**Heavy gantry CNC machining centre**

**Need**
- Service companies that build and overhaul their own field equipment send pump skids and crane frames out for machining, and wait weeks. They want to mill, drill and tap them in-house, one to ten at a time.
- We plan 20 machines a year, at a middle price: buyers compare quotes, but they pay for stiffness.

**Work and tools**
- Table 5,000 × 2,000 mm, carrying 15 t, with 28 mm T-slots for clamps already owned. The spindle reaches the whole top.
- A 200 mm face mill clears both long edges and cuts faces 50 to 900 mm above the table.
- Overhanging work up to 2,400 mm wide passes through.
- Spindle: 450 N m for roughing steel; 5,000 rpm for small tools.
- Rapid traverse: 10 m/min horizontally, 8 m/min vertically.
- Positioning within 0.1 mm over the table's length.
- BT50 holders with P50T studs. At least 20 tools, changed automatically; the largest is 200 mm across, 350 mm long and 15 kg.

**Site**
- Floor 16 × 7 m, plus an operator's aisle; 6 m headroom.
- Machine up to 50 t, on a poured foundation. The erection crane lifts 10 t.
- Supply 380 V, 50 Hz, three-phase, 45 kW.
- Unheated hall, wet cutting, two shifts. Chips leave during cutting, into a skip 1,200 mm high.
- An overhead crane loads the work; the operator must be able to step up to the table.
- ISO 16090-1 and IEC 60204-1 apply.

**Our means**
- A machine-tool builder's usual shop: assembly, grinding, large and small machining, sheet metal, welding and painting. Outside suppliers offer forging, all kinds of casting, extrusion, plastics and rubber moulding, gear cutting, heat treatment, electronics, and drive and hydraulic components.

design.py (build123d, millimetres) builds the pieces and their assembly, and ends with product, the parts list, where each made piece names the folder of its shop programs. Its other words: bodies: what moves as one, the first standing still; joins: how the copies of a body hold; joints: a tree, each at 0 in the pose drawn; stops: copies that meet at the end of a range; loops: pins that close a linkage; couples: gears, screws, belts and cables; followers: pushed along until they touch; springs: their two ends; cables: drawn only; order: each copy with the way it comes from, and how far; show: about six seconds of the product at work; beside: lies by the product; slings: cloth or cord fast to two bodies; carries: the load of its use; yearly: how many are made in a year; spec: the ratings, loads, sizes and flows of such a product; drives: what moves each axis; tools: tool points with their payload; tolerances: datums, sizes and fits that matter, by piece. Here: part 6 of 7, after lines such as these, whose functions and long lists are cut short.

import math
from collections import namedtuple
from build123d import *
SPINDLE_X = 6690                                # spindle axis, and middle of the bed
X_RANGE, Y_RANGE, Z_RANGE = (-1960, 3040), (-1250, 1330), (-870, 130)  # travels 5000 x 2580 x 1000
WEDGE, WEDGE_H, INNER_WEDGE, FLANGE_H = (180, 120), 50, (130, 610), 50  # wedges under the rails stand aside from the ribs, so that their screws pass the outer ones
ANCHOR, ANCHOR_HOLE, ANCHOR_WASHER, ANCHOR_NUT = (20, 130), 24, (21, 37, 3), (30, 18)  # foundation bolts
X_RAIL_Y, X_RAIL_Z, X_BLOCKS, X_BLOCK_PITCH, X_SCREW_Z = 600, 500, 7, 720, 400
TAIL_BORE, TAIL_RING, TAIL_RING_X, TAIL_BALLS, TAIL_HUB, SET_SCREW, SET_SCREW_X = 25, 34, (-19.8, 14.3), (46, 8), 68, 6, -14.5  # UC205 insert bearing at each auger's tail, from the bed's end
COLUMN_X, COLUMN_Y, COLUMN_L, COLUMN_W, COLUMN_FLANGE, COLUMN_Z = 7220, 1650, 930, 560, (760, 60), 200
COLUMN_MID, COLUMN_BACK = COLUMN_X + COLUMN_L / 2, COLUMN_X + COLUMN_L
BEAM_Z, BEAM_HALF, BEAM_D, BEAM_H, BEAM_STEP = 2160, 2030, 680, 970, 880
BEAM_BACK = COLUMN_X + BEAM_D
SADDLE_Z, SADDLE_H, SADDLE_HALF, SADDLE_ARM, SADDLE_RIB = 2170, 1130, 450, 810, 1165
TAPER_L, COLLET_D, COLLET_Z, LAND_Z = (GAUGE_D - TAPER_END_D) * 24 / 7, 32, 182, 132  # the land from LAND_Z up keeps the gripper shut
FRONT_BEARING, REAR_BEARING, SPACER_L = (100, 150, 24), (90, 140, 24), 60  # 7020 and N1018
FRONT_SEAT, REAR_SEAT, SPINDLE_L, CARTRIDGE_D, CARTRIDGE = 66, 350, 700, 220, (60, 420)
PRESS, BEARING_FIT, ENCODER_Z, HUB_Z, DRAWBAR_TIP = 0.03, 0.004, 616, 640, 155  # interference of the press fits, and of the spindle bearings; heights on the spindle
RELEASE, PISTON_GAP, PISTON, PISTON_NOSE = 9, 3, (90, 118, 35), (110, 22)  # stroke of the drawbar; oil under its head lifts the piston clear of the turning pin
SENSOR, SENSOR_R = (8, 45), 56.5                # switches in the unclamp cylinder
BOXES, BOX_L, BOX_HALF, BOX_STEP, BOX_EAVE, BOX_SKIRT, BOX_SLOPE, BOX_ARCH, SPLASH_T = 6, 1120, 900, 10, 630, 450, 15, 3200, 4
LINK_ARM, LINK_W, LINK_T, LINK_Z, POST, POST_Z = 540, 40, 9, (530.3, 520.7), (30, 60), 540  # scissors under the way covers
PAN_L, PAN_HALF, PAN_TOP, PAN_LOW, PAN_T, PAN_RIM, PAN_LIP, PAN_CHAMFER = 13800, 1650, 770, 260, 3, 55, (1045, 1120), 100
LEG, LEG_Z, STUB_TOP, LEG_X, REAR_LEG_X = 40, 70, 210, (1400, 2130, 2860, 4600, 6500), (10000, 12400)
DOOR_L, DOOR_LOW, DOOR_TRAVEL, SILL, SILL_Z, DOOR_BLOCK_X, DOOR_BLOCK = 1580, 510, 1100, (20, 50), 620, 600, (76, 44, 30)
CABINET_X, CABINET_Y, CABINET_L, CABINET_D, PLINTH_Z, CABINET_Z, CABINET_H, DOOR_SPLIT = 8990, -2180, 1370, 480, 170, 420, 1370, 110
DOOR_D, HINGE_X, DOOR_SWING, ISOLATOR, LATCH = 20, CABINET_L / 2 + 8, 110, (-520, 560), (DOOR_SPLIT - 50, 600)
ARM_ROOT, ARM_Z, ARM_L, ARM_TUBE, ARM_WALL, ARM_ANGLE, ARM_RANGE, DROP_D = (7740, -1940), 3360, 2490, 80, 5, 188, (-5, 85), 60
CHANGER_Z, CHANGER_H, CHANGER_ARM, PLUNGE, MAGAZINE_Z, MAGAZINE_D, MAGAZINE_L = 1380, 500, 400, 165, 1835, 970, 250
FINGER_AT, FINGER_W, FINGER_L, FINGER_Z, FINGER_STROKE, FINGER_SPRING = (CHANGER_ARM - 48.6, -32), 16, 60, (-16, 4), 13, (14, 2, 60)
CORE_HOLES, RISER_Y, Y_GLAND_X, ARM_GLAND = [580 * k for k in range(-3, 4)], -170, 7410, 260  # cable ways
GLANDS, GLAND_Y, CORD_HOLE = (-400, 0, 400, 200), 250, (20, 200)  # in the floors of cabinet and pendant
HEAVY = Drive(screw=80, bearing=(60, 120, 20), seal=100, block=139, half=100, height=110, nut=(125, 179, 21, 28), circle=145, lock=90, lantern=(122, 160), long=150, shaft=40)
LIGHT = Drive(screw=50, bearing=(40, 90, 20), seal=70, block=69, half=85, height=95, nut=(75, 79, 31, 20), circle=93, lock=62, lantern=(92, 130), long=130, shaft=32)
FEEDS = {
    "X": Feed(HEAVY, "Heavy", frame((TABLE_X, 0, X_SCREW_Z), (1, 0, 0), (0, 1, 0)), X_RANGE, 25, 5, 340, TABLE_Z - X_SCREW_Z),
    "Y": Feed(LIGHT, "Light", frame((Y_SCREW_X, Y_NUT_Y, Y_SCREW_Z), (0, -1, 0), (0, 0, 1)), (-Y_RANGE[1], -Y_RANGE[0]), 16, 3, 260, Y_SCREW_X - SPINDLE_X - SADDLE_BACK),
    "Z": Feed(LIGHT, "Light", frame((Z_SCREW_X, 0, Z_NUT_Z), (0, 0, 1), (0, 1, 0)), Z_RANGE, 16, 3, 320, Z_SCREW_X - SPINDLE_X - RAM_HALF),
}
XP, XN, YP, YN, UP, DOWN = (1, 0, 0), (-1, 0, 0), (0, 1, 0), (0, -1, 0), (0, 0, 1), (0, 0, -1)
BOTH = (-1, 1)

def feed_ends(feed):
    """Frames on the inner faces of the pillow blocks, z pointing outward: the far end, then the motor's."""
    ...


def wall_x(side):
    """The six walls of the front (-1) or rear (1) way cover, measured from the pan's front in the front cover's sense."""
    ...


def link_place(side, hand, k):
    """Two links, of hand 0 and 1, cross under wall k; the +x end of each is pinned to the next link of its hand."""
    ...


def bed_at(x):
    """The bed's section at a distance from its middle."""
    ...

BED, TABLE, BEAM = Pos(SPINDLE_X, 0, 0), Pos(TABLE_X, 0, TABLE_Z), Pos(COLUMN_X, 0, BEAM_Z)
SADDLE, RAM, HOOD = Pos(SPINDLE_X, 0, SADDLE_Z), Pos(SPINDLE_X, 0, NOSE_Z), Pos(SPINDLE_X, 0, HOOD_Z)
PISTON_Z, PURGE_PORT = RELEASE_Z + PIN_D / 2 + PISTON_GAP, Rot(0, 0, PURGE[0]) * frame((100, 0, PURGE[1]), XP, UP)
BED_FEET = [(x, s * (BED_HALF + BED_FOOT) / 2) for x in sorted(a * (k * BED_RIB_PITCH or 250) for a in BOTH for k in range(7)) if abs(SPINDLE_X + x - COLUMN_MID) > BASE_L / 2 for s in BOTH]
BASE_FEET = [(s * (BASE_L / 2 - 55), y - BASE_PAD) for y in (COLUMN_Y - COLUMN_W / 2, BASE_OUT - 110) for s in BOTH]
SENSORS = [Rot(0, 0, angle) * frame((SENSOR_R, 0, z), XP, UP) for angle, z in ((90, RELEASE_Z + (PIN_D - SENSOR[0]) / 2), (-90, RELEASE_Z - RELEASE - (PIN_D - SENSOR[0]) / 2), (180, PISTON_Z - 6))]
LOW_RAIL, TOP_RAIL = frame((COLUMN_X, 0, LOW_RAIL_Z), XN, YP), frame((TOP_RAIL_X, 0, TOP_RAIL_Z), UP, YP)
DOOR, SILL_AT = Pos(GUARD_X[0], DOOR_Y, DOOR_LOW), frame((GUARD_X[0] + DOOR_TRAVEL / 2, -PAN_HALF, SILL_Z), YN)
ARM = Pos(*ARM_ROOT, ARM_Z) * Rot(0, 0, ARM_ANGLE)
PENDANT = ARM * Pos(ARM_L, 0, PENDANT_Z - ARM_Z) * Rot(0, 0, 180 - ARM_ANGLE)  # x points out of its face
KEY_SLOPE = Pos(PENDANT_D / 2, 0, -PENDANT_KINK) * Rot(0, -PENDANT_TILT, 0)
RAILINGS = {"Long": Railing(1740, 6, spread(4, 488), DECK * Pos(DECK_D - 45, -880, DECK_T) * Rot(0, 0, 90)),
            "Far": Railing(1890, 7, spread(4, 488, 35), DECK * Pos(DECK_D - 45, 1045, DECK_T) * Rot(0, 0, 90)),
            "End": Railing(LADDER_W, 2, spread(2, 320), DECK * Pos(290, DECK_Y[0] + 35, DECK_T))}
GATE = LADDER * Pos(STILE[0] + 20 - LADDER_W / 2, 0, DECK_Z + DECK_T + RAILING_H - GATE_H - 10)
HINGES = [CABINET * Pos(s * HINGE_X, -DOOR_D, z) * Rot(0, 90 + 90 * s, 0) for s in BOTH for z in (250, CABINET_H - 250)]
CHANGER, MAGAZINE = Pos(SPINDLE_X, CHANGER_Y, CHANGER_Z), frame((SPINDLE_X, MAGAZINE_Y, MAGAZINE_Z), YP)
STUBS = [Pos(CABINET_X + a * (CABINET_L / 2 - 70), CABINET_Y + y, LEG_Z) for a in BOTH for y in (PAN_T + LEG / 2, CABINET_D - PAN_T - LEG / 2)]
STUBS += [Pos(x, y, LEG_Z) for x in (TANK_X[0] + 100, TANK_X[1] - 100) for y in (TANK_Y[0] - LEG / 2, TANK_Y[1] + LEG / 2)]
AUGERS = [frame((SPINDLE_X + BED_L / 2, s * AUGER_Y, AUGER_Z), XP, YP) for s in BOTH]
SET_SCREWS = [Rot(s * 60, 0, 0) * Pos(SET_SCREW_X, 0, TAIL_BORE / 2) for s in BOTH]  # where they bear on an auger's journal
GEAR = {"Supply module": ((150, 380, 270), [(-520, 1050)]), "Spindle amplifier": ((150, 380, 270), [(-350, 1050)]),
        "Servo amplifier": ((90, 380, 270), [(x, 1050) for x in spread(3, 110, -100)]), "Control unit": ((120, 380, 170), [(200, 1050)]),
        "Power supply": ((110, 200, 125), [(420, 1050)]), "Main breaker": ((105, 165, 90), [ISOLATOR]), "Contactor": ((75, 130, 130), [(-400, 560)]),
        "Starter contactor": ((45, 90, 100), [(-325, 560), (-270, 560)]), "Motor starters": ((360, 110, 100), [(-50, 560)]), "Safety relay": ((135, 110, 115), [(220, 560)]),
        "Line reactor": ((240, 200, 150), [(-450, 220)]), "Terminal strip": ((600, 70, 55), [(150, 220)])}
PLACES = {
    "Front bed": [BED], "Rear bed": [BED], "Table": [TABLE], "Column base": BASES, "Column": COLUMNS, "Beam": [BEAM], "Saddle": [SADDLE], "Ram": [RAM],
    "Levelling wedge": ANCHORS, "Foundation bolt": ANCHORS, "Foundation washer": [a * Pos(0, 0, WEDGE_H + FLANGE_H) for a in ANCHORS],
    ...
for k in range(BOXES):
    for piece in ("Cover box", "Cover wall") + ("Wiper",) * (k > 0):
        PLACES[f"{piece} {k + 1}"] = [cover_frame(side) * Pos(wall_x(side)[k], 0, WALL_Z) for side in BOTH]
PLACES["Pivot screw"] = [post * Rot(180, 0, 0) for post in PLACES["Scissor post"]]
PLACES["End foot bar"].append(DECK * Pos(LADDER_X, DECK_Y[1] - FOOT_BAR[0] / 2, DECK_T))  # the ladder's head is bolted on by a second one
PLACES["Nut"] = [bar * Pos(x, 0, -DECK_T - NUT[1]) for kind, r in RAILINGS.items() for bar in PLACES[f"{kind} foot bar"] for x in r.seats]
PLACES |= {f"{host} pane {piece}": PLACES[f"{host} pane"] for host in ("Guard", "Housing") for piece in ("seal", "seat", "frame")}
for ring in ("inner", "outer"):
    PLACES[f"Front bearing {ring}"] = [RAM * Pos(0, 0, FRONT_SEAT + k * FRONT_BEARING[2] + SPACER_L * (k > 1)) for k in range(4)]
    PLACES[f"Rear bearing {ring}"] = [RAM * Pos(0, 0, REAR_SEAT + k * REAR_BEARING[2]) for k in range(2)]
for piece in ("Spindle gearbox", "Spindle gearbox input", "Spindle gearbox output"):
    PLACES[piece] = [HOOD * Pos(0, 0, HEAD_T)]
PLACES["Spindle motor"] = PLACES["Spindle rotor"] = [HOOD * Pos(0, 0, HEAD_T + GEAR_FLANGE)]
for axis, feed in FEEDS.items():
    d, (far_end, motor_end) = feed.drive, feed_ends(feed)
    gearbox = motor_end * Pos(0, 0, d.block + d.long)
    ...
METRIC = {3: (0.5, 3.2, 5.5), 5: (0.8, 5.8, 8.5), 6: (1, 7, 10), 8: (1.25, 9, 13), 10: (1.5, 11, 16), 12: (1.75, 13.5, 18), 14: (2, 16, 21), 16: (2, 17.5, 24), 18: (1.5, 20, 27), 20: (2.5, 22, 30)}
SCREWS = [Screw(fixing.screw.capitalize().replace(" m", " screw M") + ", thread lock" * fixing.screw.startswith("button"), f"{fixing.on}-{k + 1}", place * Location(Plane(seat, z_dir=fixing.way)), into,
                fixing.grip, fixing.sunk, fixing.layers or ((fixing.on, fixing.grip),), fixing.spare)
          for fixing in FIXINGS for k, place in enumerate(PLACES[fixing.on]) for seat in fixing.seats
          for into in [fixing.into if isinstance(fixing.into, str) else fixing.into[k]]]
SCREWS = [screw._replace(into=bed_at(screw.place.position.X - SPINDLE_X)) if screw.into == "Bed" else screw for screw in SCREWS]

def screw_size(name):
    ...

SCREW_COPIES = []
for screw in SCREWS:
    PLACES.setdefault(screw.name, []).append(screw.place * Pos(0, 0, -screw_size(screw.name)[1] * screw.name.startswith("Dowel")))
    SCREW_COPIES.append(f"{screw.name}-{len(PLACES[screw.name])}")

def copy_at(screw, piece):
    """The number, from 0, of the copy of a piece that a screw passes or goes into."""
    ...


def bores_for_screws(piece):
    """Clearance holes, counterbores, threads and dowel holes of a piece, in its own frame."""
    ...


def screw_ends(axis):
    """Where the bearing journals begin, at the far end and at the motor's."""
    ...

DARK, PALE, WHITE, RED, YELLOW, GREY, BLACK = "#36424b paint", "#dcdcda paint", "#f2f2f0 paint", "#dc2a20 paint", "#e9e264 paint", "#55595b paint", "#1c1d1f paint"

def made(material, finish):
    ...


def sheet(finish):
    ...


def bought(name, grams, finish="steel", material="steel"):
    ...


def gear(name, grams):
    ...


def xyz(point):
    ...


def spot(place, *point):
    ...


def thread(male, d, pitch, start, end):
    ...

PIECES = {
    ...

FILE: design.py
    "Guard rib": sheet(PALE),
    "Corner post": sheet(PALE),
    "Guard pane": bought("machine safety window 880 x 620 x 6 with its edge seal", 3900, "clear", "PC"),
    "Guard pane seal": bought("machine safety window 880 x 620 x 6 with its edge seal", 240, "black rubber", "rubber NBR"),
    "Guard pane seat": sheet(PALE),
    "Guard pane frame": sheet(PALE),
    "Housing pane": bought("machine safety window 470 x 580 x 6 with its edge seal", 1950, "clear", "PC"),
    "Housing pane seal": bought("machine safety window 470 x 580 x 6 with its edge seal", 160, "black rubber", "rubber NBR"),
    "Housing pane seat": sheet(PALE),
    "Housing pane frame": sheet(PALE),
    "Door": sheet(PALE),
    "Door handle": bought("bow handle 500", 900, "aluminium", "aluminium 6063-T6"),
    "Door sill": sheet(DARK),
    "Door guide": sheet(PALE),
    "Guide strip": bought("self-adhesive slide strip 20 x 4", 40, "black plastic", "PA6"),
    "Door pocket": made("acetal (POM)", "black plastic"),
    "Door rail": bought("profile rail size 20", 5100),
    "Door block": bought("ball block for profile rail size 20", 320),
    "Door buffer": bought("rubber buffer 20 x 22, M6", 15, "black rubber"),
    "Door switch": bought("guard-locking safety switch 24 V, two channels, unlocked by power, 2600 N, IP67", 450, "#d8c020 plastic", "PBT-GF30"),
    "Door actuator": bought("coded tongue for the guard-locking switch", 70, "stainless steel"),
    "Near housing": sheet(PALE),
    "Near housing roof": sheet(PALE),
    "Roof tube": sheet(PALE),
    "Housing post": sheet(PALE),
    "Post foot": sheet(PALE),
    "Window surround": sheet(PALE),
    "Near housing floor": sheet(PALE),
    "Far housing": sheet(PALE),
    "Far housing floor": sheet(PALE),
    "Step": sheet(DARK),
    "Steps back": sheet(DARK),
    "Top step": sheet(DARK),
    "Threshold": made("stainless steel 304", "stainless steel"),
    "Tread plate": sheet(DARK),
    "Tread gusset": sheet(DARK),
    "Steps side": sheet(DARK),
    "Walkway": sheet(PALE),
    "Walkway gusset": sheet(PALE),
    "Long railing": sheet(YELLOW),
    "Far railing": sheet(YELLOW),
    "End railing": sheet(YELLOW),
    "Long foot bar": sheet(YELLOW),
    "Far foot bar": sheet(YELLOW),
    "End foot bar": sheet(YELLOW),
    "Nut": {"bought": "ISO4032 M10"},
    "Baluster": sheet(YELLOW),
    "Ladder stile": sheet(YELLOW),
    "Ladder rung": sheet(YELLOW),
    "Gate": bought("self-closing ladder gate 440, with weld-on spring hinge", 3200, YELLOW),
    "Gate hinge": bought("self-closing ladder gate 440, with weld-on spring hinge", 800, YELLOW),
    "Changer mount": sheet(PALE),
    "Mount plate": sheet(PALE),
    "Tool changer": bought("cam tool changer BT50 with geared motor 0.75 kW, brake and position encoder", 155000, PALE),
    "Changer sleeve": bought("cam tool changer BT50 with geared motor 0.75 kW, brake and position encoder", 15000),
    "Changer arm": bought("cam tool changer BT50 with geared motor 0.75 kW, brake and position encoder", 20000, "blackened steel"),
    "Changer finger": bought("cam tool changer BT50 with geared motor 0.75 kW, brake and position encoder", 180),
    "Finger spring": bought("cam tool changer BT50 with geared motor 0.75 kW, brake and position encoder", 14, "blackened steel", "spring steel"),  # 72 long when free, 6 N a mm
    "Magazine": bought("disc magazine, 24 pots BT50, with indexing geared motor 0.4 kW, encoder, and tipping air cylinder with valve", 150000, PALE),
    "Magazine disc": bought("disc magazine, 24 pots BT50, with indexing geared motor 0.4 kW, encoder, and tipping air cylinder with valve", 65000, BLACK),
    "Tool pot": bought("disc magazine, 24 pots BT50, with indexing geared motor 0.4 kW, encoder, and tipping air cylinder with valve", 850, "black plastic", "PA6-GF30"),
    "Cabinet": sheet(PALE),
    "Cabinet roof": sheet(PALE),
    "Cabinet floor": sheet(PALE),
    "Cabinet rail": sheet(PALE),
    "Mullion": sheet(PALE),
    "Plinth half": sheet(DARK),
    "Wide cabinet door": sheet(PALE),
    "Narrow cabinet door": sheet(PALE),
    "Wide door gasket": bought("self-adhesive sponge rubber door seal 12 x 20, 4.2 m", 450, "black rubber", "rubber NBR"),
    "Narrow door gasket": bought("self-adhesive sponge rubber door seal 12 x 20, 3.8 m", 410, "black rubber", "rubber NBR"),
    "Mounting plate": sheet("zinc steel"),
    "Plate post": sheet(PALE),
    "Cabinet stay": sheet(PALE),
    "Cabinet hinge": bought("weld-on hinge 110 with stop", 280, PALE),
    "Hinge leaf": bought("weld-on hinge 110 with stop", 90, PALE),
    "Earth stud": bought("weld-on earth tab with M6 stud, toothed washer and nut", 28, "zinc steel"),
    "Earth lug": bought("earth ring lug M8 for 25 mm2", 14, "copper", "copper"),
    "Cabinet latch": bought("key-locked quarter-turn cabinet latch", 110, "black plastic", "PA6-GF30"),
    "Latch handle": bought("key-locked quarter-turn cabinet latch", 190, BLACK),
    "Latch cam": bought("key-locked quarter-turn cabinet latch", 40, "zinc steel"),
    "Isolator handle": bought("door-coupled isolator handle", 400, "black plastic", "PA6-GF30"),
    "Cabinet cooler": bought("wall-mounted cabinet cooler, removes 2000 W, 230 V, with fans", 45000, PALE),
    "Supply module": gear("regenerative supply module 37 kW, 380 V to 600 V DC", 12000),
    "Spindle amplifier": gear("spindle amplifier 22 kW, 90 A peak, with safe torque off", 12000),
    "Servo amplifier": gear("servo amplifier 600 V DC, 80 A peak, with safe torque off", 6000),
    "Control unit": gear("CNC control with I/O, 24 V, Ethernet and RS485", 3500),
    "Power supply": gear("power supply 380 V to 24 V 20 A", 2200),
    "Main breaker": gear("moulded-case circuit breaker and main switch 100 A, with door shaft", 1800),
    "Contactor": gear("contactor 95 A, 24 V coil, with mirror contact", 1600),
    "Starter contactor": gear("contactor 32 A, 24 V coil, with mirror contact", 500),
    "Motor starters": gear("row of eight fused motor starters with overload relays, 380 V, 24 V coils", 4000),
    "Safety relay": gear("modular two-channel safety relay 24 V with delayed contacts and standstill monitor", 1100),
    "Line reactor": gear("line reactor 80 A", 20000),
    "Terminal strip": gear("terminal strip with fuse terminals and earth bar", 2000),
    "Relay board": made("FR4", "green"),
    "Board spacer": bought("hexagon spacer M3 x 10, male and female", 2, "brass", "brass C360"),
    "Transformer": bought("three-phase transformer 380 V to 220 V, 8 kVA", 85000, PALE),
    "Hydraulic pack": bought("hydraulic pack 2.2 kW, 70 bar, with accumulator, relief valve, reducing and relieving balance valve set to 60 bar, 24 V directional valve, filter and pressure switch", 130000, GREY),
    "Oil cooler": bought("spindle oil cooler 3 kW", 85000, PALE),
    "Lubricator": bought("metering lubricator 4 l, 24 V, with level switch", 4500, GREY),
    "Air unit": bought("air service unit 8 bar: filter, regulator, pressure switch", 2000, GREY),
    "Arm swivel": bought("pedestal swivel for 80 x 80 support arm, friction brake, 90 degree stop", 15000, PALE),
    "Arm socket": bought("pedestal swivel for 80 x 80 support arm, friction brake, 90 degree stop", 8000, PALE),
    "Pendant arm": sheet(WHITE),
    "Arm plug": bought("tube plug 80 x 80", 40, "black plastic", "HDPE"),
    "Drop tube": sheet(WHITE),
    "Pendant top": sheet(PALE),
    "Pendant strip": sheet(PALE),
    "Pendant": sheet(PALE),
    "Pendant side": sheet(PALE),
    "Pendant back": sheet(PALE),
    "Screen": bought("CNC display unit 10.4 inch with keypad, 24 V", 2800, "#2a2c2e plastic", "ABS"),
    "Keyboard": bought("machine operator's panel, 24 V", 1800, "#2a2c2e plastic", "ABS"),
    "Cabinet grommet": bought("cable grommet with clamping inserts, for a 150 hole", 40, "black rubber", "rubber NBR"),
    "Head grommet": bought("sleeve grommet for a 20 hole, 24 long", 8, "black rubber", "rubber NBR"),
    "Hood grommet": bought("cable grommet for a 60 hole", 15, "black rubber", "rubber NBR"),
    "Lid grommet": bought("cable grommet for a 20 hole", 3, "black rubber", "rubber NBR"),
    "End grommet": bought("cable grommet for a 38 hole", 9, "black rubber", "rubber NBR"),
    "Arm grommet": bought("cable grommet for a 25 hole", 4, "black rubber", "rubber NBR"),
    "Pendant grommet": bought("cable grommet for a 48 hole", 18, "black rubber", "rubber NBR"),
    "Cord grommet": bought("cord grip grommet for a 14 hole", 2, "black rubber", "rubber NBR"),
    "Stop button": bought("emergency stop button 22 mm, two contacts", 60, "#e0501a plastic", "PA6"),
    "Stop station": bought("emergency stop button in a box, two contacts, IP65", 250, "#e0501a plastic", "PC"),
    "Handwheel": bought("handwheel pulse generator 5 V, with a 100 N holding magnet", 600, "#2a2c2e plastic"),
}
for name, piece in PIECES.items():
    if "bought" not in piece:
        piece["folder"] = name.lower().replace(" ", "_")
    elif "grams" in piece and (tapped := [bore for bore in bores_for_screws(name) if bore.tapped]):
        piece["threads"] = [{"male": False, "d": b.d, "pitch": METRIC[b.d][0], "from": xyz(b.at), "to": xyz(b.at + b.way * b.depth)} for b in tapped]
for name in dict.fromkeys(screw.name for screw in SCREWS):
    PIECES[name] = {"bought": {"Cap": "ISO4762 M", "Button": "ISO7380 M", "Pan": "ISO7045 M", "Dowel": "ISO2338 "}[name.split()[0]] + "{}x{}".format(*screw_size(name))}
THREADS = {
    "Front lock nut": [thread(False, FRONT_BEARING[0], 2, 0, 24)], "Rear lock nut": [thread(False, REAR_BEARING[0], 2, 0, 24)],
    "Heavy lock nut": [thread(False, HEAVY.bearing[0], 1.5, 0, 24)], "Light lock nut": [thread(False, LIGHT.bearing[0], 1.5, 0, 24)],
    "Gripper": [thread(False, 16, 1.5, DRAWBAR_TIP, COLLET_Z - 8)], "Pivot screw": [thread(True, 8, 1.25, 0, -13)], "Knee screw": [thread(True, 8, 1.25, 0, -13)],
    "Oil elbow": [thread(True, 18, 1.5, 0, -12)], "Purge fitting": [thread(True, 5, 0.8, 0, -5)], "Levelling foot": [thread(True, 16, 2, 30, LEG_Z + 34)],
    "Oil fitting": [thread(True, 5, 0.8, 0, -5)], "Foundation bolt": [thread(True, ANCHOR[0], 2.5, WEDGE_H, ANCHOR[1])], "Drawbar switch": [thread(True, SENSOR[0], 1, 0, SENSOR[1])],
    "Unclamp cylinder": [{**thread(False, SENSOR[0], 1, 0, 0), "from": spot(place, 0, 0, 9), "to": spot(place, 0, 0, SENSOR[1])} for place in (Pos(0, 0, -CARTRIDGE[1]) * sensor for sensor in SENSORS)],
    "Auger tail bearing inner": [{**thread(False, SET_SCREW, 1, 0, 0), "from": spot(tip, 0, 0, (TAIL_RING - TAIL_BORE) / 2), "to": spot(tip, 0, 0, 0)} for tip in SET_SCREWS],
    "Door buffer": [thread(True, 6, 1, 0, -12)], "Board spacer": [thread(True, 3, 0.5, 0, -5)],
    "Stop button": [thread(True, 22, 1, 0, -30)], "Keyboard": [{**thread(False, 22, 1, 0, 0), "from": [-160, 0, 8], "to": [-160, 0, -30]}],
    **{f"{axis} screw": [thread(True, feed.drive.bearing[0], 1.5, end + s * (2 * feed.drive.bearing[2] - 2), end + s * (2 * feed.drive.bearing[2] + 26)) for s, end in zip(BOTH, screw_ends(axis))] for axis, feed in FEEDS.items()},
}
for name, more in THREADS.items():
    PIECES[name].setdefault("threads", []).extend(more)

def copies(*names):
    """Every copy of the pieces named; a name with a copy's number stands for itself."""
    return [copy for name in names for copy in ([name] if "-" in name else (f"{name}-{k + 1}" for k in range(len(PLACES[name]))))]


def some(name, *numbers):
    return [f"{name}-{n}" for n in numbers]


def share(name, k, of=2):
    """Lot k, from 0, of a piece's copies when these are dealt into equal lots."""
    count = len(PLACES[name]) // of
    return copies(name)[k * count:(k + 1) * count]


def of_feed(axis, *names, end=None):
    """The copies of a feed's shared pieces; end 0 is the far one and 1 the motor's."""
    users = [other for other, feed in FEEDS.items() if feed.size == FEEDS[axis].size]
    lots = (users.index(axis), len(users)) if end is None else (2 * users.index(axis) + end, 2 * len(users))
    return [copy for name in names for copy in share(f"{FEEDS[axis].size} {name}", *lots)]


def place_of(copy):
    name, _, number = copy.rpartition("-")
    return PLACES[name][int(number) - 1]


def nearest(copy, *names):
    return min(copies(*names), key=lambda other: (place_of(other).position - place_of(copy).position).length)


def riders(copy, name, *hosts):
    """The copies of a piece that stand nearer to this copy than to its like, or to the hosts named."""
    return [rider for rider in copies(name) if nearest(rider, *hosts or [copy.rpartition("-")[0]]) == copy]


HELD = {copy: (screw.on, f"{screw.into}-{copy_at(screw, screw.into) + 1}") for copy, screw in zip(SCREW_COPIES, SCREWS)}  # what each screw joins
PASSED = {copy: [f"{layer}-{copy_at(screw, layer) + 1}" for layer, _ in screw.layers[:1] if layer != screw.on.rpartition("-")[0]] for copy, screw in zip(SCREW_COPIES, SCREWS)}  # and what else lies under its head
COVERS = ("front", "rear")
GUARD_NAMES = ("Window guard", "Rear guard")
PAN_LEGS = {"Pan left side-1": (2, 4), "Pan right side-1": (1, 3), "Pan left side-2": (13,), "Pan right side-2": (14,),
            "Pan middle side-1": (5, 7), "Pan middle side-2": (9,), "Pan middle side-3": (6, 8), "Pan middle side-4": (10,), "Pan rear side-2": (11,), "Pan rear side-4": (12,)}
PENDANT_PIECES = ("Pendant arm", "Arm plug", "Drop tube", "Pendant top", "Pendant", "Pendant strip", "Pendant side", "Pendant back", "Screen", "Keyboard", "Stop button", "Handwheel", "Arm grommet", "Pendant grommet", "Cord grommet")


def box(n, k):
    """What travels with box k of cover n."""
    own = [f"{piece} {k + 1}-{n + 1}" for piece in ("Cover box", "Cover wall") + ("Wiper",) * (k > 0)]
    shoes = share("Cover shoe", n * (BOXES - 1) + k, 2 * (BOXES - 1)) if k < BOXES - 1 else [f"Splash plate-{n + 1}"]
    return own + shoes + some("Scissor post", n * BOXES + k + 1) + some("Pivot screw", n * BOXES + k + 1)


def link(n, hand, k):
    chain = 2 * n + hand
    return f"First link-{chain + 1}" if k == 0 else f"Last link-{chain + 1}" if k == BOXES - 1 else f"Scissor link-{chain * (BOXES - 2) + k}"


def knee(n, hand, k):
    """The screw that pins link k to the next of its hand."""
    return f"Knee screw-{(2 * n + hand) * (BOXES - 1) + k + 1}"


# ---------------------------------------------------------------- what moves
BODIES = {
    "frame": copies("Front bed", "Rear bed"),
    "table": copies("Table", "Block cap", "Bracket cap", "X block", "X nut", "X nut bracket", "Limit dog-1", "Table scale") + box(0, BOXES - 1) + box(1, BOXES - 1),
    "saddle": copies("Saddle", "Y block", "Y nut", "Y nut bracket", "Keeper", "Gib", "Way liner", "Way plate", "Way wiper", "Oil fitting", "Oil distributor", "Balance cylinder",
                     "Saddle cover", "Saddle lid", "Lid grommet-1", "Cable bracket", "Z motor", "Manifold-2", "Limit dog-2")
              + of_feed("Z", "pillow block", "seal", "buffer", "bearing outer", "bearing cap", "lantern", "gearbox") + some("Overtravel switch", 5, 6),
    "ram": copies("Ram", "Ram cover", "Z nut", "Z nut bracket", "Head plate", "Balance plunger", "Cartridge", "Nose cap", "Front bearing outer", "Rear bearing outer", "Outer spacer",
                  "Unclamp cylinder", "Encoder head", "Spindle gearbox", "Spindle motor", "Hood", "Hood roof", "Hood strut", "Hood grommet", "Head grommet", "Manifold-3",
                  "Jacket seal", "Oil elbow", "Purge fitting", "Coolant bar", "Drawbar switch", "Junction box", "Lid grommet-2"),
    "spindle": copies("Spindle shaft", "Front bearing inner", "Rear bearing inner", "Inner spacer", "Front lock nut", "Rear lock nut", "Spring stack",
                      "Drive key", "Encoder ring", "Drive shaft", "Spindle gearbox output"),
    "drawbar": copies("Drawbar", "Gripper", "Release pin", "Face mill"), "unclamp piston": ["Unclamp piston-1"],
    "spindle rotor": copies("Spindle rotor", "Spindle gearbox input"),
    "changer": ["Changer sleeve-1"], "changer arm": copies("Changer arm", "Finger spring"), **{f"finger {n}": [f"Changer finger-{n}"] for n in (1, 2)},
    "magazine": ["Magazine disc-1"] + copies("Tool pot")[1:], "pot": ["Tool pot-1"],
    **{f"{side} auger": [copy for piece in ("Auger", "Auger motor shaft", "Auger tail bearing inner", "Set screw, thread lock") for copy in share(piece, n)] for n, side in enumerate(("near", "far"))},
    "door": copies("Door", "Door block", "Door handle", "Door actuator", "Guard pane-3", "Guard pane seal-3", "Guard pane seat-3", "Guard pane frame-3"),
    "wide cabinet door": copies("Wide cabinet door", "Wide door gasket", "Cabinet latch", "Isolator handle", "Earth stud-3") + share("Hinge leaf", 0),
    "cabinet latch": copies("Latch handle", "Latch cam"), "gate": ["Gate-1"],
    "narrow cabinet door": copies("Narrow cabinet door", "Narrow door gasket", "Earth stud-4") + share("Hinge leaf", 1),
    "pendant arm": copies("Arm socket", *PENDANT_PIECES),
}


def joint(name, kind, on, moves, at, axis, span=None, **more):
    return {"name": name, "type": kind, "on": on, "moves": moves, "at": xyz(at), "axis": xyz(axis), **({"range": [round(v, 2) for v in span]} if span else {}), **more}


JOINTS = [
    joint("X", "slide", "frame", "table", TABLE.position, XP, X_RANGE),
    joint("Y", "slide", "frame", "saddle", TOP_RAIL.position, YP, Y_RANGE),
    joint("Z", "slide", "saddle", "ram", SADDLE.position, UP, Z_RANGE),
    joint("spindle", "hinge", "ram", "spindle", RAM.position, UP),
    joint("spindle rotor", "hinge", "ram", "spindle rotor", HOOD.position, UP),
    joint("drawbar", "slide", "spindle", "drawbar", RAM.position, UP, (-RELEASE, 0)),
    joint("unclamp", "slide", "ram", "unclamp piston", spot(RAM, 0, 0, PISTON_Z), UP, (-RELEASE - PISTON_GAP, 0)),
    joint("changer", "hinge", "frame", "changer", CHANGER.position, UP),
    joint("changer plunge", "slide", "changer", "changer arm", CHANGER.position, UP, (-PLUNGE, 0)),
    *(joint(f"finger {n}", "slide", "changer arm", f"finger {n}", place.position, Plane(place).x_dir, (-FINGER_STROKE, 0)) for n, place in enumerate(PLACES["Changer finger"], 1)),
    joint("pot", "hinge", "magazine", "pot", place_of("Tool pot-1").position, XN, (0, 90)),
    joint("magazine", "hinge", "frame", "magazine", MAGAZINE.position, YP),
    joint("near auger", "hinge", "frame", "near auger", AUGERS[0].position, XP),
    joint("far auger", "hinge", "frame", "far auger", AUGERS[1].position, XP),
    joint("door", "slide", "frame", "door", SILL_AT.position, XP, (0, DOOR_TRAVEL), holds_by="hand"),
    joint("pendant arm", "hinge", "frame", "pendant arm", ARM.position, UP, ARM_RANGE, holds_by=["Arm socket-1", "Arm swivel-1"]),
    joint("gate", "hinge", "frame", "gate", GATE.position, DOWN, (0, 90), holds_by="hand"),
    joint("cabinet latch", "hinge", "wide cabinet door", "cabinet latch", place_of("Cabinet latch-1").position, YN, (0, 90), holds_by=["Latch handle-1", "Cabinet latch-1"]),
    *(joint(door, "hinge", "frame", door, hinge.position, Plane(hinge).z_dir * -1, (0, DOOR_SWING), holds_by="hand", after={"cabinet latch": 90, **first})
      for door, hinge, first in zip(("wide cabinet door", "narrow cabinet door"), HINGES[::2], ({}, {"wide cabinet door": 90}))),
]
COUPLES = [{"follows": "spindle rotor", "drive": "spindle", "ratio": 1, "between": copies("Spindle gearbox input", "Spindle gearbox output"), "unit": True}]  # high range; the gearbox also shifts to 4:1
LOOPS = []
for (axis, feed), on, way in zip(FEEDS.items(), ("frame", "frame", "saddle"), (XP, YP, UP)):
    BODIES[f"{axis} screw"] = copies(f"{axis} screw") + of_feed(axis, "bearing inner", "lock nut", "coupling", "gearbox output")
    BODIES[f"{axis} rotor"] = copies(f"{axis} rotor") + of_feed(axis, "gearbox input")
    JOINTS += [joint(f"{axis} {part}", "hinge", on, f"{axis} {part}", feed_ends(feed)[1].position, way) for part in ("screw", "rotor")]
    COUPLES += [{"follows": f"{axis} screw", "drive": axis, "ratio": -360 / feed.lead, "between": copies(f"{axis} screw", f"{axis} nut"), "unit": True},
                {"follows": f"{axis} rotor", "drive": f"{axis} screw", "ratio": feed.ratio, "between": of_feed(axis, "gearbox input", "gearbox output"), "unit": True}]
for n, (cover, side) in enumerate(zip(COVERS, BOTH)):
    pitch = wall_x(side)[1] - wall_x(side)[0]
    swing = [math.degrees(math.acos((pitch - side * end / (BOXES - 1)) / 2 / LINK_ARM) - math.acos(pitch / 2 / LINK_ARM)) for end in X_RANGE]
    for k in range(BOXES):
        carrier = "frame" if k == 0 else "table" if k == BOXES - 1 else f"{cover} box {k + 1}"
        if carrier not in BODIES:
            BODIES[carrier] = box(n, k)
            JOINTS.append(joint(carrier, "slide", "frame", carrier, link_place(side, 0, k).position, XP, [end * k / (BOXES - 1) for end in X_RANGE], lifts_off=True))
        for hand, chain in enumerate((f"{cover} left link", f"{cover} right link")):
            arm, place = f"{chain} {k + 1}", link_place(side, hand, k)
            BODIES[arm] = [link(n, hand, k)] + [knee(n, hand, k)] * (k < BOXES - 1)
            JOINTS.append(joint(arm, "hinge", carrier, arm, place.position, UP, sorted(angle * (-1) ** (k + hand) for angle in swing)))
            if k:
                LOOPS.append({"between": [f"{chain} {k}", arm], "at": spot(place, -LINK_ARM, 0, 0), "axis": list(UP)})
for screw, (_, into) in HELD.items():
    next((members for members in BODIES.values() if into in members), BODIES["frame"]).append(screw)


# ---------------------------------------------------------------- joins
def joined(how, name, *hosts):
    """Each copy of a piece to the nearest copy of its hosts."""
    return [[copy, nearest(copy, *hosts), how] for copy in copies(name)]


JOINS = [join for pair in (
    ("Hood roof", "Hood"), ("Hood strut", "Hood"), ("Saddle lid", "Saddle cover"), ("Motor cover side", "Motor cover"), ("Cover end", "Cover box 1"), ("Splash plate", f"Cover box {BOXES}"),
    *((f"Cover wall {k + 1}", f"Cover box {k + 1}") for k in range(BOXES)), ("Scissor post", *(f"Cover wall {k + 1}" for k in range(BOXES))),
    ("Pan left end", "Pan right end"), *((piece, f"Pan {hand} end") for hand in ("left", "right") for piece in (f"Pan {hand} side", "Pan front floor", "Pan rear floor")),
    *((f"Pan {end} floor", f"Pan {hand} side") for end in COVERS for hand in ("left", "right")),
    ("Guard foot", *GUARD_NAMES), ("Guard post", "Guard foot"), ("Guard post", *GUARD_NAMES), ("Guard rib", *GUARD_NAMES), ("Corner post", "Window guard"), ("Near housing roof", "Near housing"), ("Near housing floor", "Near housing"),
    ("Far housing floor", "Far housing"), ("Housing leg", "Near housing", "Far housing"), ("Walkway gusset", "Walkway"),
    *((piece, "Near housing") for piece in ("Housing post", "Window surround")), ("Post foot", "Housing post"), ("Roof tube", "Near housing roof"), ("Door guide", "Window guard-1"),
    ("Pan side cover", "Pan right side-1"), ("Pan end cover", "Pan right end-1"), ("Pan bracket", "Rim bar"), ("Tread gusset", "Tread plate"), ("Tread gusset", "Pan middle side-2"), ("Top step", "Steps back"),
    *(("Ladder rung", stile) for stile in copies("Ladder stile")), ("Ladder stile", "End foot bar-2"), ("Gate hinge", "Ladder stile-1"),
    *((f"{kind} railing", f"{kind} foot bar") for kind in RAILINGS), ("Mount plate", "Changer mount"), ("Cabinet roof", "Cabinet"), ("Cabinet floor", "Cabinet"),
    ("Cabinet rail", "Cabinet floor", "Cabinet roof"), ("Plinth half", "Cabinet floor"), ("Plate post", "Cabinet"), ("Cabinet hinge", "Cabinet"), ("Tank lid", "Tank half-2"),
    ("Drop tube", "Pendant arm"), ("Pendant top", "Drop tube"), ("Pendant", "Pendant top"), ("Pendant strip", "Pendant"), ("Pendant side", "Pendant"),
) for join in joined("weld", *pair)]
balusters = iter(copies("Baluster"))
RAILING_BARS = {f"{kind} railing-1": [next(balusters) for _ in range(r.balusters)] for kind, r in RAILINGS.items()}
JOINS += [[bar, railing.replace("railing", piece), "weld"] for railing, bars in RAILING_BARS.items() for bar in bars for piece in ("railing", "foot bar")]
JOINS += [[*share(side, n), "weld"] for side in ("Pan middle side", "Pan rear side") for n in range(2)] + [[*copies("Tank half"), "weld"]]
JOINS += [["Door sill-1", side, "weld"] for side in share("Pan middle side", 0)]
JOINS += [[tread, side, "weld"] for tread in copies("Step", "Steps back") for side in copies("Steps side")] + [["Step-1", "Step-2", "weld"], ["Step-2", "Step-3", "weld"], ["Step-3", "Steps back-1", "weld"]]
JOINS += [[leg, side, "weld"] for side, legs in PAN_LEGS.items() for leg in some("Pan leg", *legs)]
JOINS += [[f"Stub leg-{k + 1}", ("Plinth half" if k < 4 else "Tank half") + f"-{k % 2 + 1}", "weld"] for k in range(len(STUBS))]
JOINS += [[hinge, f"{door} cabinet door-1", "weld"] for k, door in enumerate(("Wide", "Narrow")) for hinge in share("Hinge leaf", k)]
JOINS += [[stud, host, "weld"] for stud, host in zip(copies("Earth stud"), copies("Cabinet", "Cabinet", "Wide cabinet door", "Narrow cabinet door"))]
RIM_BARS = {"Pan middle side-1": ["Rim bar-1"], "Pan middle side-3": ["Rim bar-2"], "Pan rear side-3": ["Rim bar-3"]}
JOINS += [[*bar, side, "weld"] for side, bar in RIM_BARS.items()]
JOINS += [[bracket, side, "weld"] for bracket, side in zip(copies("Pan bracket"), some("Pan middle side", 1, 1, 3, 4) + some("Pan rear side", 3, 3))]
SEAMS = {"Seam flashing-1": ("Pan right side-1", "Pan middle side-1"), "Seam flashing-2": ("Pan rear side-2", "Pan left side-2"),
         "Seam flashing-3": ("Pan left side-1", "Pan middle side-3"), "Seam flashing-4": ("Pan rear side-4", "Pan right side-2"),
         "Column flashing-1": ("Pan middle side-2", "Column apron-1", "Pan rear side-1"), "Column flashing-2": ("Pan middle side-4", "Column apron-2", "Pan rear side-3")}
JOINS += [[flashing, side, "glue"] for flashing, sides in SEAMS.items() for side in sides]
DOWELS = {dowel: pair for dowel, pair in HELD.items() if dowel.startswith("Dowel")}
JOINS += [[dowel, into, "press"] for dowel, (_, into) in DOWELS.items()]
DOWELLED = sorted({tuple(copy.rpartition("-")[0] for copy in pair) for pair in DOWELS.values()})
JOINS += [join for k in range(1, BOXES) for join in joined("glue", f"Wiper {k + 1}", f"Cover box {k + 1}")]
JOINS += [[seat, host, "weld"] for seat, host in zip(copies("Guard pane seat", "Housing pane seat"), copies("Window guard", "Door", "Near housing", "Far housing"))]
LINERS = dict(zip(copies("Way liner"), ["Saddle-1"] * 2 + copies("Gib")))
JOINS += [[liner, host, "glue"] for liner, host in LINERS.items()]
BASE_WEDGES = dict(zip(copies("Levelling wedge")[len(BED_FEET):], (base for base in copies("Column base") for _ in BASE_FEET)))
JOINS += [[BASE_WEDGES.get(wedge, bed_at(place_of(wedge).position.X - SPINDLE_X) + "-1"), wedge, "rests"] for wedge in copies("Levelling wedge", "Inner wedge")]
for axis, feed in FEEDS.items():
    JOINS += [[*of_feed(axis, "gearbox input"), f"{axis} rotor-1", "press"]]  # the gearbox's own clamping hub
    JOINS += [[*of_feed(axis, "coupling"), shaft, "clamp"] for shaft in copies(f"{axis} screw") + of_feed(axis, "gearbox output")]
    for piece, how in (("seal", "press"), ("buffer", "glue")):
        JOINS += [[copy, *of_feed(axis, "pillow block", end=end), how] for end in range(2) for copy in of_feed(axis, piece, end=end)]
JOINS += [join for how, *pair in (
    ("press", "Front bearing inner", "Spindle shaft"), ("press", "Rear bearing inner", "Spindle shaft"), ("press", "Rear bearing outer", "Cartridge"),
    ("press", "Encoder ring", "Spindle shaft"),  # warmed and shrunk on
    ("press", "Release pin", "Drawbar"), ("press", "Block cap", "Table"), ("press", "Bracket cap", "Table"), ("press", "Arm plug", "Pendant arm"),
    ("snap", "Face mill", "Gripper"),
    ("press", "Drive shaft", "Spindle shaft"), ("press", "Drive shaft", "Spindle gearbox output"),  # taper-lock hubs, slid on and then drawn tight
    ("press", "Spindle gearbox input", "Spindle rotor"),  # the gearbox's own keyed hub
    ("press", "Cabinet grommet", "Cabinet floor"), ("press", "Head grommet", "Head plate"), ("press", "Hood grommet", "Hood"), ("press", "Lid grommet-1", "Saddle lid"), ("press", "Lid grommet-2", "Hood"), ("press", "End grommet", "Near end plate"),
    ("press", "Arm grommet", "Pendant arm"), ("press", "Pendant grommet", "Pendant"), ("press", "Cord grommet", "Pendant"),
    ("glue", "Floor flashing", "Near housing floor", "Far housing floor"), ("glue", "Threshold", "Pan middle side-2"), ("glue", "Guide strip", "Door guide"),
    ("glue", "Wide door gasket", "Wide cabinet door"), ("glue", "Narrow door gasket", "Narrow cabinet door"),
    ("magnet", "Handwheel", "Pendant side"), ("rests", "Chip conveyor", "Tank half-1"), ("rests", "Chip conveyor", "Tank half-2"),
) for join in joined(how, *pair)]


# ---------------------------------------------------------------- order of assembly
def put(what, way=UP, travel=300):
    """A step: copies, or a group that was built aside, come from one way."""
    return {"put": what, "from": xyz(way), "travel": travel}


def each(what, way=UP, travel=300):
    return [put([copy], way, travel) for copy in what]


Group = namedtuple("Group", "name steps members")
DEEP = {"Cartridge": 100, "Cover bracket": 100, "Cabinet": 100, "Table": 200, "Pan bracket": 200, "Way wiper": 300}  # the further way in of their screws


def group(name, *steps):
    """Builds a group aside. Each screw goes in as soon as its pieces are there."""
    order, members = [], []
    for step in steps:
        if isinstance(built := step["put"], Group):
            order.append({"group": built.name, "steps": built.steps})
            step = {**step, "put": [f"@{built.name}"]}
        order.append(step if members else {"put": step["put"]})
        members += built.members if isinstance(built, Group) else built
        there, ways = set(members), {}
        for copy, screw in zip(SCREW_COPIES, SCREWS):
            if copy not in there and copy not in DOWELS and there.issuperset((*HELD[copy], *PASSED[copy])):
                ways.setdefault((*xyz(Plane(screw.place).z_dir), screw_size(screw.name)[1] + screw.sunk + 15, screw.on.rpartition("-")[0]), []).append(copy)
        for (*way, travel, on), screws in ways.items():
            inward = Plane(place_of(HELD[screws[0]][0])).y_dir * 100
            order.append({"put": screws, "path": [[0, 0, travel], xyz(inward)]} if on in GUARD_NAMES else put(screws, way, travel + DEEP.get(on, 0)))
            members += screws
    return Group(name, order, members)


def pin(on, into):
    """The dowels between two pieces, which have been aligned, screwed tight, and drilled and reamed in one."""
    ways = {}
    for dowel, pair in DOWELS.items():
        if pair[0] in on and pair[1] in copies(*into):
            ways.setdefault(tuple(xyz(Plane(place_of(dowel)).z_dir)), []).append(dowel)
    return [put(dowels, way, screw_size(dowels[0].rpartition("-")[0])[1] + 35 + DEEP.get(on[0].rpartition("-")[0], 0)) for way, dowels in ways.items()]


def with_feet(legs, way):
    """Legs are welded on, then their feet screwed in."""
    return [put(legs, way, 100), put([nearest(leg, "Levelling foot") for leg in legs], DOWN, 100)]


def along(axis, sense=1):
    return Plane(FEEDS[axis].at).z_dir * sense


def pillow_block(axis, end):
    inward = along(axis, 1 - 2 * end)
    return group(f"{axis} pillow block {end + 1}", *each(of_feed(axis, "pillow block", "seal", "buffer", end=end), inward, 50))


def bearings(axis, end):
    outward = along(axis, 2 * end - 1)
    pairs = zip(of_feed(axis, "bearing inner", end=end), of_feed(axis, "bearing outer", end=end))
    return [*(put(list(pair), outward, 200) for pair in pairs), put(of_feed(axis, "lock nut", end=end), outward, 150)]


def screw_and_drive(axis, travel):
    """With the far pillow block and the nut bracket in place: the screw, its bearings, and the drive."""
    out = along(axis)
    return [put(copies(f"{axis} screw", f"{axis} nut"), out, travel), put(pillow_block(axis, 1), out, 300), *bearings(axis, 0), put(of_feed(axis, "bearing cap"), -out, 60), *bearings(axis, 1),
            put(of_feed(axis, "lantern"), out, 200), put(group(f"{axis} coupling", put(of_feed(axis, "coupling"))), out, 200), put(of_feed(axis, "gearbox", "gearbox input", "gearbox output"), out, 150), put(copies(f"{axis} motor", f"{axis} rotor"), out, 120)]


def feed_drive(axis, travel):
    """A whole drive, built on the bench, where the nut's screws can be reached."""
    screw, *rest = screw_and_drive(axis, travel)
    return group(f"{axis} drive", put([f"{axis} nut bracket-1"]), screw, put(pillow_block(axis, 0), along(axis, -1), 300), *rest)


def pan_end(n):
    sides = [f"Pan left side-{n + 1}", f"Pan right side-{n + 1}"]
    inward = XN if n else XP
    return group(f"{COVERS[n]} pan", *each([f"Pan left end-{n + 1}", f"Pan right end-{n + 1}"], UP, 600), put([f"Pan {COVERS[n]} floor-1"], inward, 200), put(sides, inward, 200),
                 *[put(["Pan side cover-1"], YN, 30), put(["Pan end cover-1"], XN, 30)] * (n == 0),
                 *with_feet([leg for side in sides for leg in some("Pan leg", *PAN_LEGS[side])], DOWN))


def pan_side(sides, *more):
    bars = [bar for side in sides for bar in RIM_BARS.get(side, ())]
    return group(sides[0].lower(), *each(sides, XP, 50), *(put(step, DOWN, 700) for bar in bars for step in ([bar], riders(bar, "Pan bracket"))), *more,
                 *with_feet([leg for side in sides for leg in some("Pan leg", *PAN_LEGS.get(side, ()))], DOWN))


def way_cover(n):
    boxes, inward = [], XP if n else XN
    for k in range(BOXES):
        skin, wall, *rest, post, _ = box(n, k)
        steps = [put([skin]), put([wall], -Vector(inward), 50), put([post], DOWN, 100)]
        steps += [put([copy], DOWN if copy.startswith(("Wiper", "Cover shoe")) else UP, 500) for copy in reversed(rest)] + [put([f"Cover end-{n + 1}"], inward, 50)] * (k == 0)
        boxes.append(put(group(f"{COVERS[n]} box {k + 1}", *steps), UP, 600))
    links = [put([link(n, (k + level) % 2, k) for k in range(BOXES)], DOWN, 50) for level in range(2)]
    knees = [put([knee(n, (k + level) % 2, k) for k in range(BOXES - 1)], way, 40) for level, way in enumerate((DOWN, UP))]
    return group(f"{COVERS[n]} way cover", *boxes, put(group(f"{COVERS[n]} scissors", *links, *knees), DOWN, 150), put([box(n, k)[-1] for k in range(BOXES)], DOWN, 100))


def glaze(pane, inside):
    seal, seat, clamp = (pane.replace("pane", f"pane {piece}") for piece in ("seal", "seat", "frame"))
    return [put(step, inside, 100) for step in ([seat], [pane, seal], [clamp])]


def guard(copy):
    inside = Plane(place_of(copy)).y_dir
    glazed = [put([nearest(copy, "Corner post")], XN, 100), *glaze(nearest(copy, "Guard pane-1", "Guard pane-2"), inside)] * copy.startswith("Window")
    glazed += each(copies("Door guide", "Guide strip"), -inside, 50) * (copy == "Window guard-1")
    return group(copy.lower(), put([copy]), *(put(riders(copy, piece, *GUARD_NAMES), inside, 100) for piece in ("Guard foot", "Guard post", "Guard rib")), *glazed)


def railing(copy):
    return group(copy.lower(), put([copy.replace("railing", "foot bar")]), put(RAILING_BARS[copy], UP, 50), put([copy], UP, 1100))


def bearing_pairs(name, *numbers):
    return [put([f"{name} {ring}-{n}" for ring in ("inner", "outer")], UP, 650) for n in numbers]


table = group("table", put(["Table-1"]), put(["Limit dog-1"], DOWN), put(["Table scale-1"], DOWN))
gibs = [put(group(gib.lower(), put([gib]), put([liner], -Plane(place_of(gib)).y_dir, 30), put([liner.replace("Way liner", "Oil fitting")], UP, 30)), UP, 1200) for liner, gib in LINERS.items() if gib.startswith("Gib")]
saddle = group("saddle", put(["Saddle-1"]), put(["Y nut bracket-1"], XP, 500), *pin(["Y nut bracket-1"], ["Saddle"]), put(["Limit dog-2"], DOWN, 200),
               put(copies("Manifold-2", "Oil distributor") + some("Oil fitting", 1, 2), UP, 100), put(some("Way liner", 1, 2), UP, 1200), put(some("Overtravel switch", 5, 6), XN, 700))
unclamp = group("unclamp cylinder", put(copies("Unclamp cylinder", "Unclamp piston")), *(put([switch], Plane(place_of(switch)).z_dir, 60) for switch in copies("Drawbar switch")))
spindle = group("spindle", put(["Spindle shaft-1"]), put(["Nose cap-1"], UP, 650), *bearing_pairs("Front bearing", 1, 2), put(copies("Inner spacer", "Outer spacer"), UP, 650), *bearing_pairs("Front bearing", 3, 4),
                put(["Front lock nut-1"], UP, 650), put(["Cartridge-1"], UP, 650), *bearing_pairs("Rear bearing", 1, 2), put(["Rear lock nut-1"], UP, 650), *each(copies("Spring stack", "Drawbar"), UP, 650),
                put(["Release pin-1"], YP, 150), put(["Gripper-1"], DOWN, 200), put(copies("Drive key"), DOWN, 50), put(unclamp, UP, 250), *each(copies("Encoder ring", "Encoder head"), UP, 150),
                put(["Purge fitting-1"], Plane(PURGE_PORT).z_dir, 10), {"put": copies("Jacket seal"), "in_place": "opened"})
pendant = group("pendant", put(["Pendant-1"]), put(copies("Pendant strip"), YP, 500), put(["Pendant side-1"], YP, 50), put(["Pendant side-2"], YN, 50), *each(copies("Pendant top", "Drop tube", "Pendant arm"), UP, 50),
                put(copies("Pendant grommet", "Cord grommet"), DOWN, 20), put(["Arm grommet-1"], UP, 20), put(["Screen-1"], XN, 100), put(["Keyboard-1"], Plane(PENDANT * KEY_SLOPE).x_dir, 100),
                put(["Stop button-1"], Plane(PENDANT * KEY_SLOPE).x_dir, 100), put(["Pendant back-1"], XP, 50), put(["Handwheel-1"], YN, 50), put(["Arm plug-1"], Plane(ARM).x_dir, 50))
control = group("control gear", put(["Mounting plate-1"]), put(copies(*GEAR, "Board spacer"), YN, 50), put(["Relay board-1"], YN, 50))
wide_door = group("wide cabinet door", put(["Wide cabinet door-1"]), put(copies("Earth stud-3", "Wide door gasket"), YP, 30), put(copies("Cabinet latch", "Latch handle"), YN, 60), put(["Isolator handle-1"], YN, 50))
narrow_door = group("narrow cabinet door", put(["Narrow cabinet door-1"]), put(copies("Earth stud-4", "Narrow door gasket"), YP, 30))
cabinet = group("cabinet", put(["Cabinet-1"]), put(copies("Plate post"), YN, 500), put(["Earth stud-1"], XP, 30), put(["Earth stud-2"], XN, 30), put(["Cabinet floor-1"], DOWN, 50), put(["Cabinet roof-1"], UP, 50),
                put(copies("Cabinet rail"), YN, 60), *each(copies("Plinth half"), DOWN, 300), *with_feet(share("Stub leg", 0), DOWN), put(copies("Cabinet grommet"), UP, 20), put(["Cabinet cooler-1"], XP, 50),
                put(control, YN, 600), put(["Mullion-1"], YN, 60))
# The hinges are welded on before coating, with the doors clamped in place, and the doors are hung on them last
cabinet_doors = [put(narrow_door, YN, 50), put(wide_door, YN, 60), put(["Latch cam-1"], YP, 30), *(put(share("Cabinet hinge", k) + share("Hinge leaf", k), way, 50) for k, way in enumerate((XN, XP)))]
near_fittings = [*each(copies("Near housing roof", "Roof tube"), UP, 50), put(["Housing post-1"], XN, 50), put(["Post foot-1"], DOWN, 50), put(["Window surround-1"], YN, 30),
                 put(["Door pocket-1"], XN, 50), put(["Door switch-1"], XP, 50)]
housings = [group(f"{side} housing".lower(), put([f"{side} housing-1"]), put([f"{side} housing floor-1"], DOWN, 200), *with_feet(share("Housing leg", n), DOWN), *more, *glaze(f"Housing pane-{n + 1}", inward))
            for n, (side, inward, more) in enumerate((("Near", YP, near_fittings), ("Far", YN, [])))]
ladder = group("ladder", put(["Ladder stile-1"]), put(copies("Ladder rung"), XP, 50), put(["Ladder stile-2"], XP, 50), put(["End foot bar-2"], YN, 50), put(copies("Gate", "Gate hinge"), YN, 80))
ORDER = group(
    "machine", put(copies("Levelling wedge", "Inner wedge", "Foundation bolt")), *each(copies("Rear bed", "Front bed"), UP, 500), put(copies("Column base"), UP, 600),
    put(copies("Foundation washer"), UP, 50), put(copies("Foundation nut"), UP, 50), *pin(["Front bed-1"], ["Rear bed"]), *pin(copies("Column base"), ["Rear bed"]),
    *(put(some("Rail", k, k + 3), UP, 100) for k in (1, 2, 3)), *(put(some("X block", k + 1, k + 1 + X_BLOCKS), XP, 8200 - k * X_BLOCK_PITCH) for k in range(X_BLOCKS)), put(some("Overtravel switch", 1, 2), UP, 100), *each(copies("Scale post", "Scale head"), UP, 100),
    put(copies("Auger"), UP, 400), *(put([f"Auger motor-{n}", f"Auger motor shaft-{n}"], XP, 150) for n in (1, 2)), put(copies("Chute"), XN, 100),
    *(put([f"Auger tail bearing-{n}", f"Auger tail bearing inner-{n}"], XN, 100) for n in (1, 2)), *(put([screw], Plane(place_of(screw)).z_dir, 30) for screw in copies("Set screw, thread lock")),
    put(feed_drive("X", 2400), UP, 400), *pin(of_feed("X", "pillow block"), ["Front bed", "Rear bed"]), put(table, UP, 400), *pin(["Table-1"], ["X nut bracket"]), put(copies("Block cap", "Bracket cap"), UP, 80),
    put(copies("Column"), UP, 700), put(["Beam-1"], UP, 200), *pin(copies("Column"), ["Column base", "Beam"]), put(copies("Column apron"), XN, 1100), put(copies("Manifold-1", "Cabinet stay", "Earth lug"), XP, 100),
    put(group("coolant tank", *each(copies("Tank half"), YP, 50), *(step for legs, way in ((some("Stub leg", 5, 7), YN), (some("Stub leg", 6, 8), YP)) for step in with_feet(legs, way)),
              put(["Tank lid-1"], UP, 50), put(copies("Chip conveyor", "Coolant pump"), UP, 300), put(["Conveyor motor-1"], UP, 100)), XN, 1000),
    *(put(pan_end(n), UP, 1000) for n in range(2)), put(pan_side(share("Pan middle side", 0), put(["Door sill-1"], YN, 50), put(copies("Tread gusset"), UP, 400), put(["Tread plate-1"], UP, 50)), UP, 1000),
    *(put(pan_side(sides), UP, 1000) for sides in (share("Pan middle side", 1), share("Pan rear side", 0), share("Pan rear side", 1))),
    put(copies("Seam flashing", "Column flashing", "Threshold"), UP, 150), put(copies("Cover bracket"), UP, 500), *(put(way_cover(n), UP, 700) for n in range(2)),
    put(["Rail-7"], XN, 100), put(["Rail-8"] + some("Overtravel switch", 3, 4), UP, 100), put(pillow_block("Y", 0), XN, 400),
    *(put(some("Y block", k, k + 3), YN, 2600) for k in (3, 2, 1)), {"put": saddle, "path": [[0, 0, 80], [-900, 0, 0]]}, *screw_and_drive("Y", 3400), *pin(of_feed("Y", "pillow block"), ["Beam"]),
    put(feed_drive("Z", 1200), XN, 700), *pin(of_feed("Z", "pillow block"), ["Saddle"]), put(group("ram", put(["Ram-1"]), put(copies("Oil elbow"), XP, 30), put(["Coolant bar-1"], DOWN, 50)), XN, 500),
    put(copies("Keeper"), XN, 100), *gibs, *(put(share(piece, n), way, 320) for piece in ("Way plate", "Way wiper") for n, way in enumerate((UP, DOWN))), *pin(["Ram-1"], ["Z nut bracket"]),
    *(put([f"Balance cylinder-{n}", f"Balance plunger-{n}"], UP, 2200) for n in (1, 2)), put(spindle, DOWN, 650), put(["Drive shaft-1"], UP, 1900), put(["Head plate-1"], UP, 100),
    *pin(["Head plate-1"], ["Ram"]), put(copies("Head grommet", "Manifold-3", "Junction box"), UP, 50),
    put(copies("Spindle gearbox", "Spindle gearbox input", "Spindle gearbox output"), UP, 500), put(copies("Spindle motor", "Spindle rotor"), UP, 200), put(["Ram cover-1"], XN, 50), put(["Face mill-1"], DOWN, 250),
    put(group("hood", put(["Hood-1"]), put(copies("Hood strut"), XP, 900), put(["Hood roof-1"], UP, 200), put(copies("Hood grommet", "Lid grommet-2"), YP, 20)), UP, 900),
    put(["Near end plate-1"], YN, 300), put(["End grommet-1"], YN, 20), put(["Far end plate-1"], YP, 50), put(group("motor cover", put(["Motor cover-1"]), put(["Motor cover side-1"], XN, 50), put(["Motor cover side-2"], XP, 50)), YN, 300),
    put(copies("Bellows"), UP, 1200), put(group("saddle cover", put(["Saddle cover-1"]), *each(copies("Saddle lid", "Lid grommet-1"), UP, 50)), XN, 800), put(["Cable tray-1"], XP, 400), put(["Cable bracket-1"], UP, 100),
    *(put(group(f"walkway {n + 1}", put([f"Walkway-{n + 1}"]), put(riders(f"Walkway-{n + 1}", "Walkway gusset"), DOWN, 50)), XP, 400) for n in range(2)),
    *(put(railing(copy), UP, 200) for copy in RAILING_BARS), put(ladder, UP, 200), put(copies("Nut"), DOWN, 30),
    put(group("changer mount", put(["Changer mount-1"]), put(["Mount plate-1"], XN, 50), put(["Mount plate-2"], XP, 50)), XN, 100),
    put(copies("Tool changer", "Changer sleeve", "Changer arm", "Changer finger", "Finger spring"), XN, 100), put(copies("Magazine", "Magazine disc", "Tool pot"), YP, 600),
    put(copies("Lubricator", "Air unit"), YP, 100), *(put([station], Plane(place_of(station)).z_dir, 50) for station in copies("Stop station")),
    put(housings[0], YN, 1100), put(housings[1], YP, 1200), *each(copies("Floor flashing"), UP, 30), *(put(guard(copy), UP, 300) for copy in copies(*GUARD_NAMES)),
    put(["Door rail-1"], YN, 50), put(["Door block-2"], XN, 1500), put(["Door block-1"], XN, 300), put(copies("Door buffer"), YN, 50),
    {"put": group("door", put(["Door-1"]), *glaze("Guard pane-3", YP), put(["Door handle-1"], YN, 50), put(["Door actuator-1"], XP, 30)), "path": [[0, 0, 40], [0, -300, 0]]},
    put(group("steps", put(["Steps side-1"]), *each(copies("Step", "Steps back"), XP, 50), put(["Steps side-2"], XP, 50), put(["Top step-1"], YP, 50)), YN, 300),
    put(cabinet, YN, 600), *cabinet_doors, put(["Transformer-1"], YN, 300), put(copies("Hydraulic pack", "Oil cooler"), YP, 300),
    put(copies("Arm swivel", "Arm socket"), UP, 300), put(pendant, Plane(ARM).x_dir, 300),
).steps

def cable(d, *route, finish="black rubber"):
    """A route names a body, then the corners that lie on it; corners are rounded."""
    corners, body = [], "frame"
    for item in route:
        if isinstance(item, str):
            body = item
        else:
            corners.append((body, Vector(item)))
    legs = [b - a for (_, a), (_, b) in zip(corners, corners[1:])]
    through = [[corners[0][0], xyz(corners[0][1]), xyz(legs[0].normalized())]]
    for (body, corner), before, after in zip(corners[1:], legs, legs[1:]):
        reach = min(4 * d, 0.48 * before.length, 0.48 * after.length)
        through += [[body, xyz(corner + leg.normalized() * reach * s), xyz(leg.normalized())] for s, leg in zip(BOTH, (before, after))]
    return {"d": d, "finish": finish, "through": through + [[corners[-1][0], xyz(corners[-1][1]), xyz(legs[-1].normalized())]]}


def terminal(copy, end=-1, aside=0, out=0):
    """On the lower (-1) or upper terminal step of a unit of the control gear, or so far out from it."""
    _, high, deep = GEAR[copy.rpartition("-")[0]][0]
    return spot(place_of(copy), aside, end * (high / 2 + out), deep / 2)


def link_in_cabinet(d, start, end, drop=60):
    """From one terminal (copy, end, aside) to another, in front of the gear between them."""
    a, b = terminal(*start, drop), terminal(*end, drop)
    front = CABINET_Y + 130 - 2 * d
    return cable(d, terminal(*start), a, (a[0], front, a[2]), (b[0], front, b[2]), b, terminal(*end), finish="grey rubber")


def from_cabinet(copy, gland, lane, aside=0):
    """From a unit's terminals down through one of the glands to the floor."""
    x, y, below = GLANDS[gland] + CABINET_X + 36 * (lane % 3 - 1), CABINET_Y + GLAND_Y + 36 * (lane // 3 - 1), terminal(copy, -1, aside, 80)
    return [terminal(copy, -1, aside), below, (x, min(y, CABINET_Y + 260), below[2] - 60), (x, y, CABINET_Z + 20), (x, y, 18)]


def into_beam(route, lane, level=0):
    """Up the back of the near column and in at the core hole above it."""
    x, y, z = COLUMN_BACK + 85 + 45 * level, -CORE_HOLES[-1] - 28 * (lane - 2), CORE_Z + 55 * level
    return [*route, (x + 110, -1800, 18), (x, y, 18), (x, y, z), (DUCT_X + 25 * (lane - 2), y, z)]


def to_changer(route, lane):
    """Through the beam, out at its far core hole, and forward round the far column."""
    x, y, z = DUCT_X - 60 - 15 * lane, CORE_HOLES[-1] + 60, BEAM_Z - 32 - 13 * lane
    return [*into_beam(route, 0)[:-1], (x, -CORE_HOLES[-1], CORE_Z), (x, y, CORE_Z), (BEAM_BACK + 80, y, CORE_Z + 15 * lane), (BEAM_BACK + 80, BEAM_HALF + 22, z), (COLUMN_X - 30, BEAM_HALF + 22, z)]

def to_pendant(route, level, aside):
    """Up through the swivel, along the arm, and down the drop tube."""
    root = spot(ARM, 0, aside, 0)[:2]
    return [*into_beam(route, 3 - level, level)[:-1], (root[0], -CORE_HOLES[-1], CORE_Z + 55 * level), (*root, CORE_Z + 200), (*root, ARM_Z + 150),
            "pendant arm", spot(ARM, ARM_GLAND, aside, 150), spot(ARM, ARM_GLAND, aside, 0), spot(ARM, ARM_L, aside, 0)]


def over_tray(x, d):
    """Along the beam's inside, up into the tray, and round the loop to the saddle's bracket."""
    low, high = BEAM_Z + BEAM_STEP + PAN_T + d / 2 + 6, SADDLE_Z + SADDLE_RIB + 8 + d / 2
    return [(x, RISER_Y - 220, CORE_Z), (x, RISER_Y, CORE_Z + 60), (x, RISER_Y, low + 60), (x, RISER_Y + 200, low + 40), (x, 250, low), (x, LOOP_Y, low), (x, LOOP_Y, high), "saddle", (x, -120, high)]
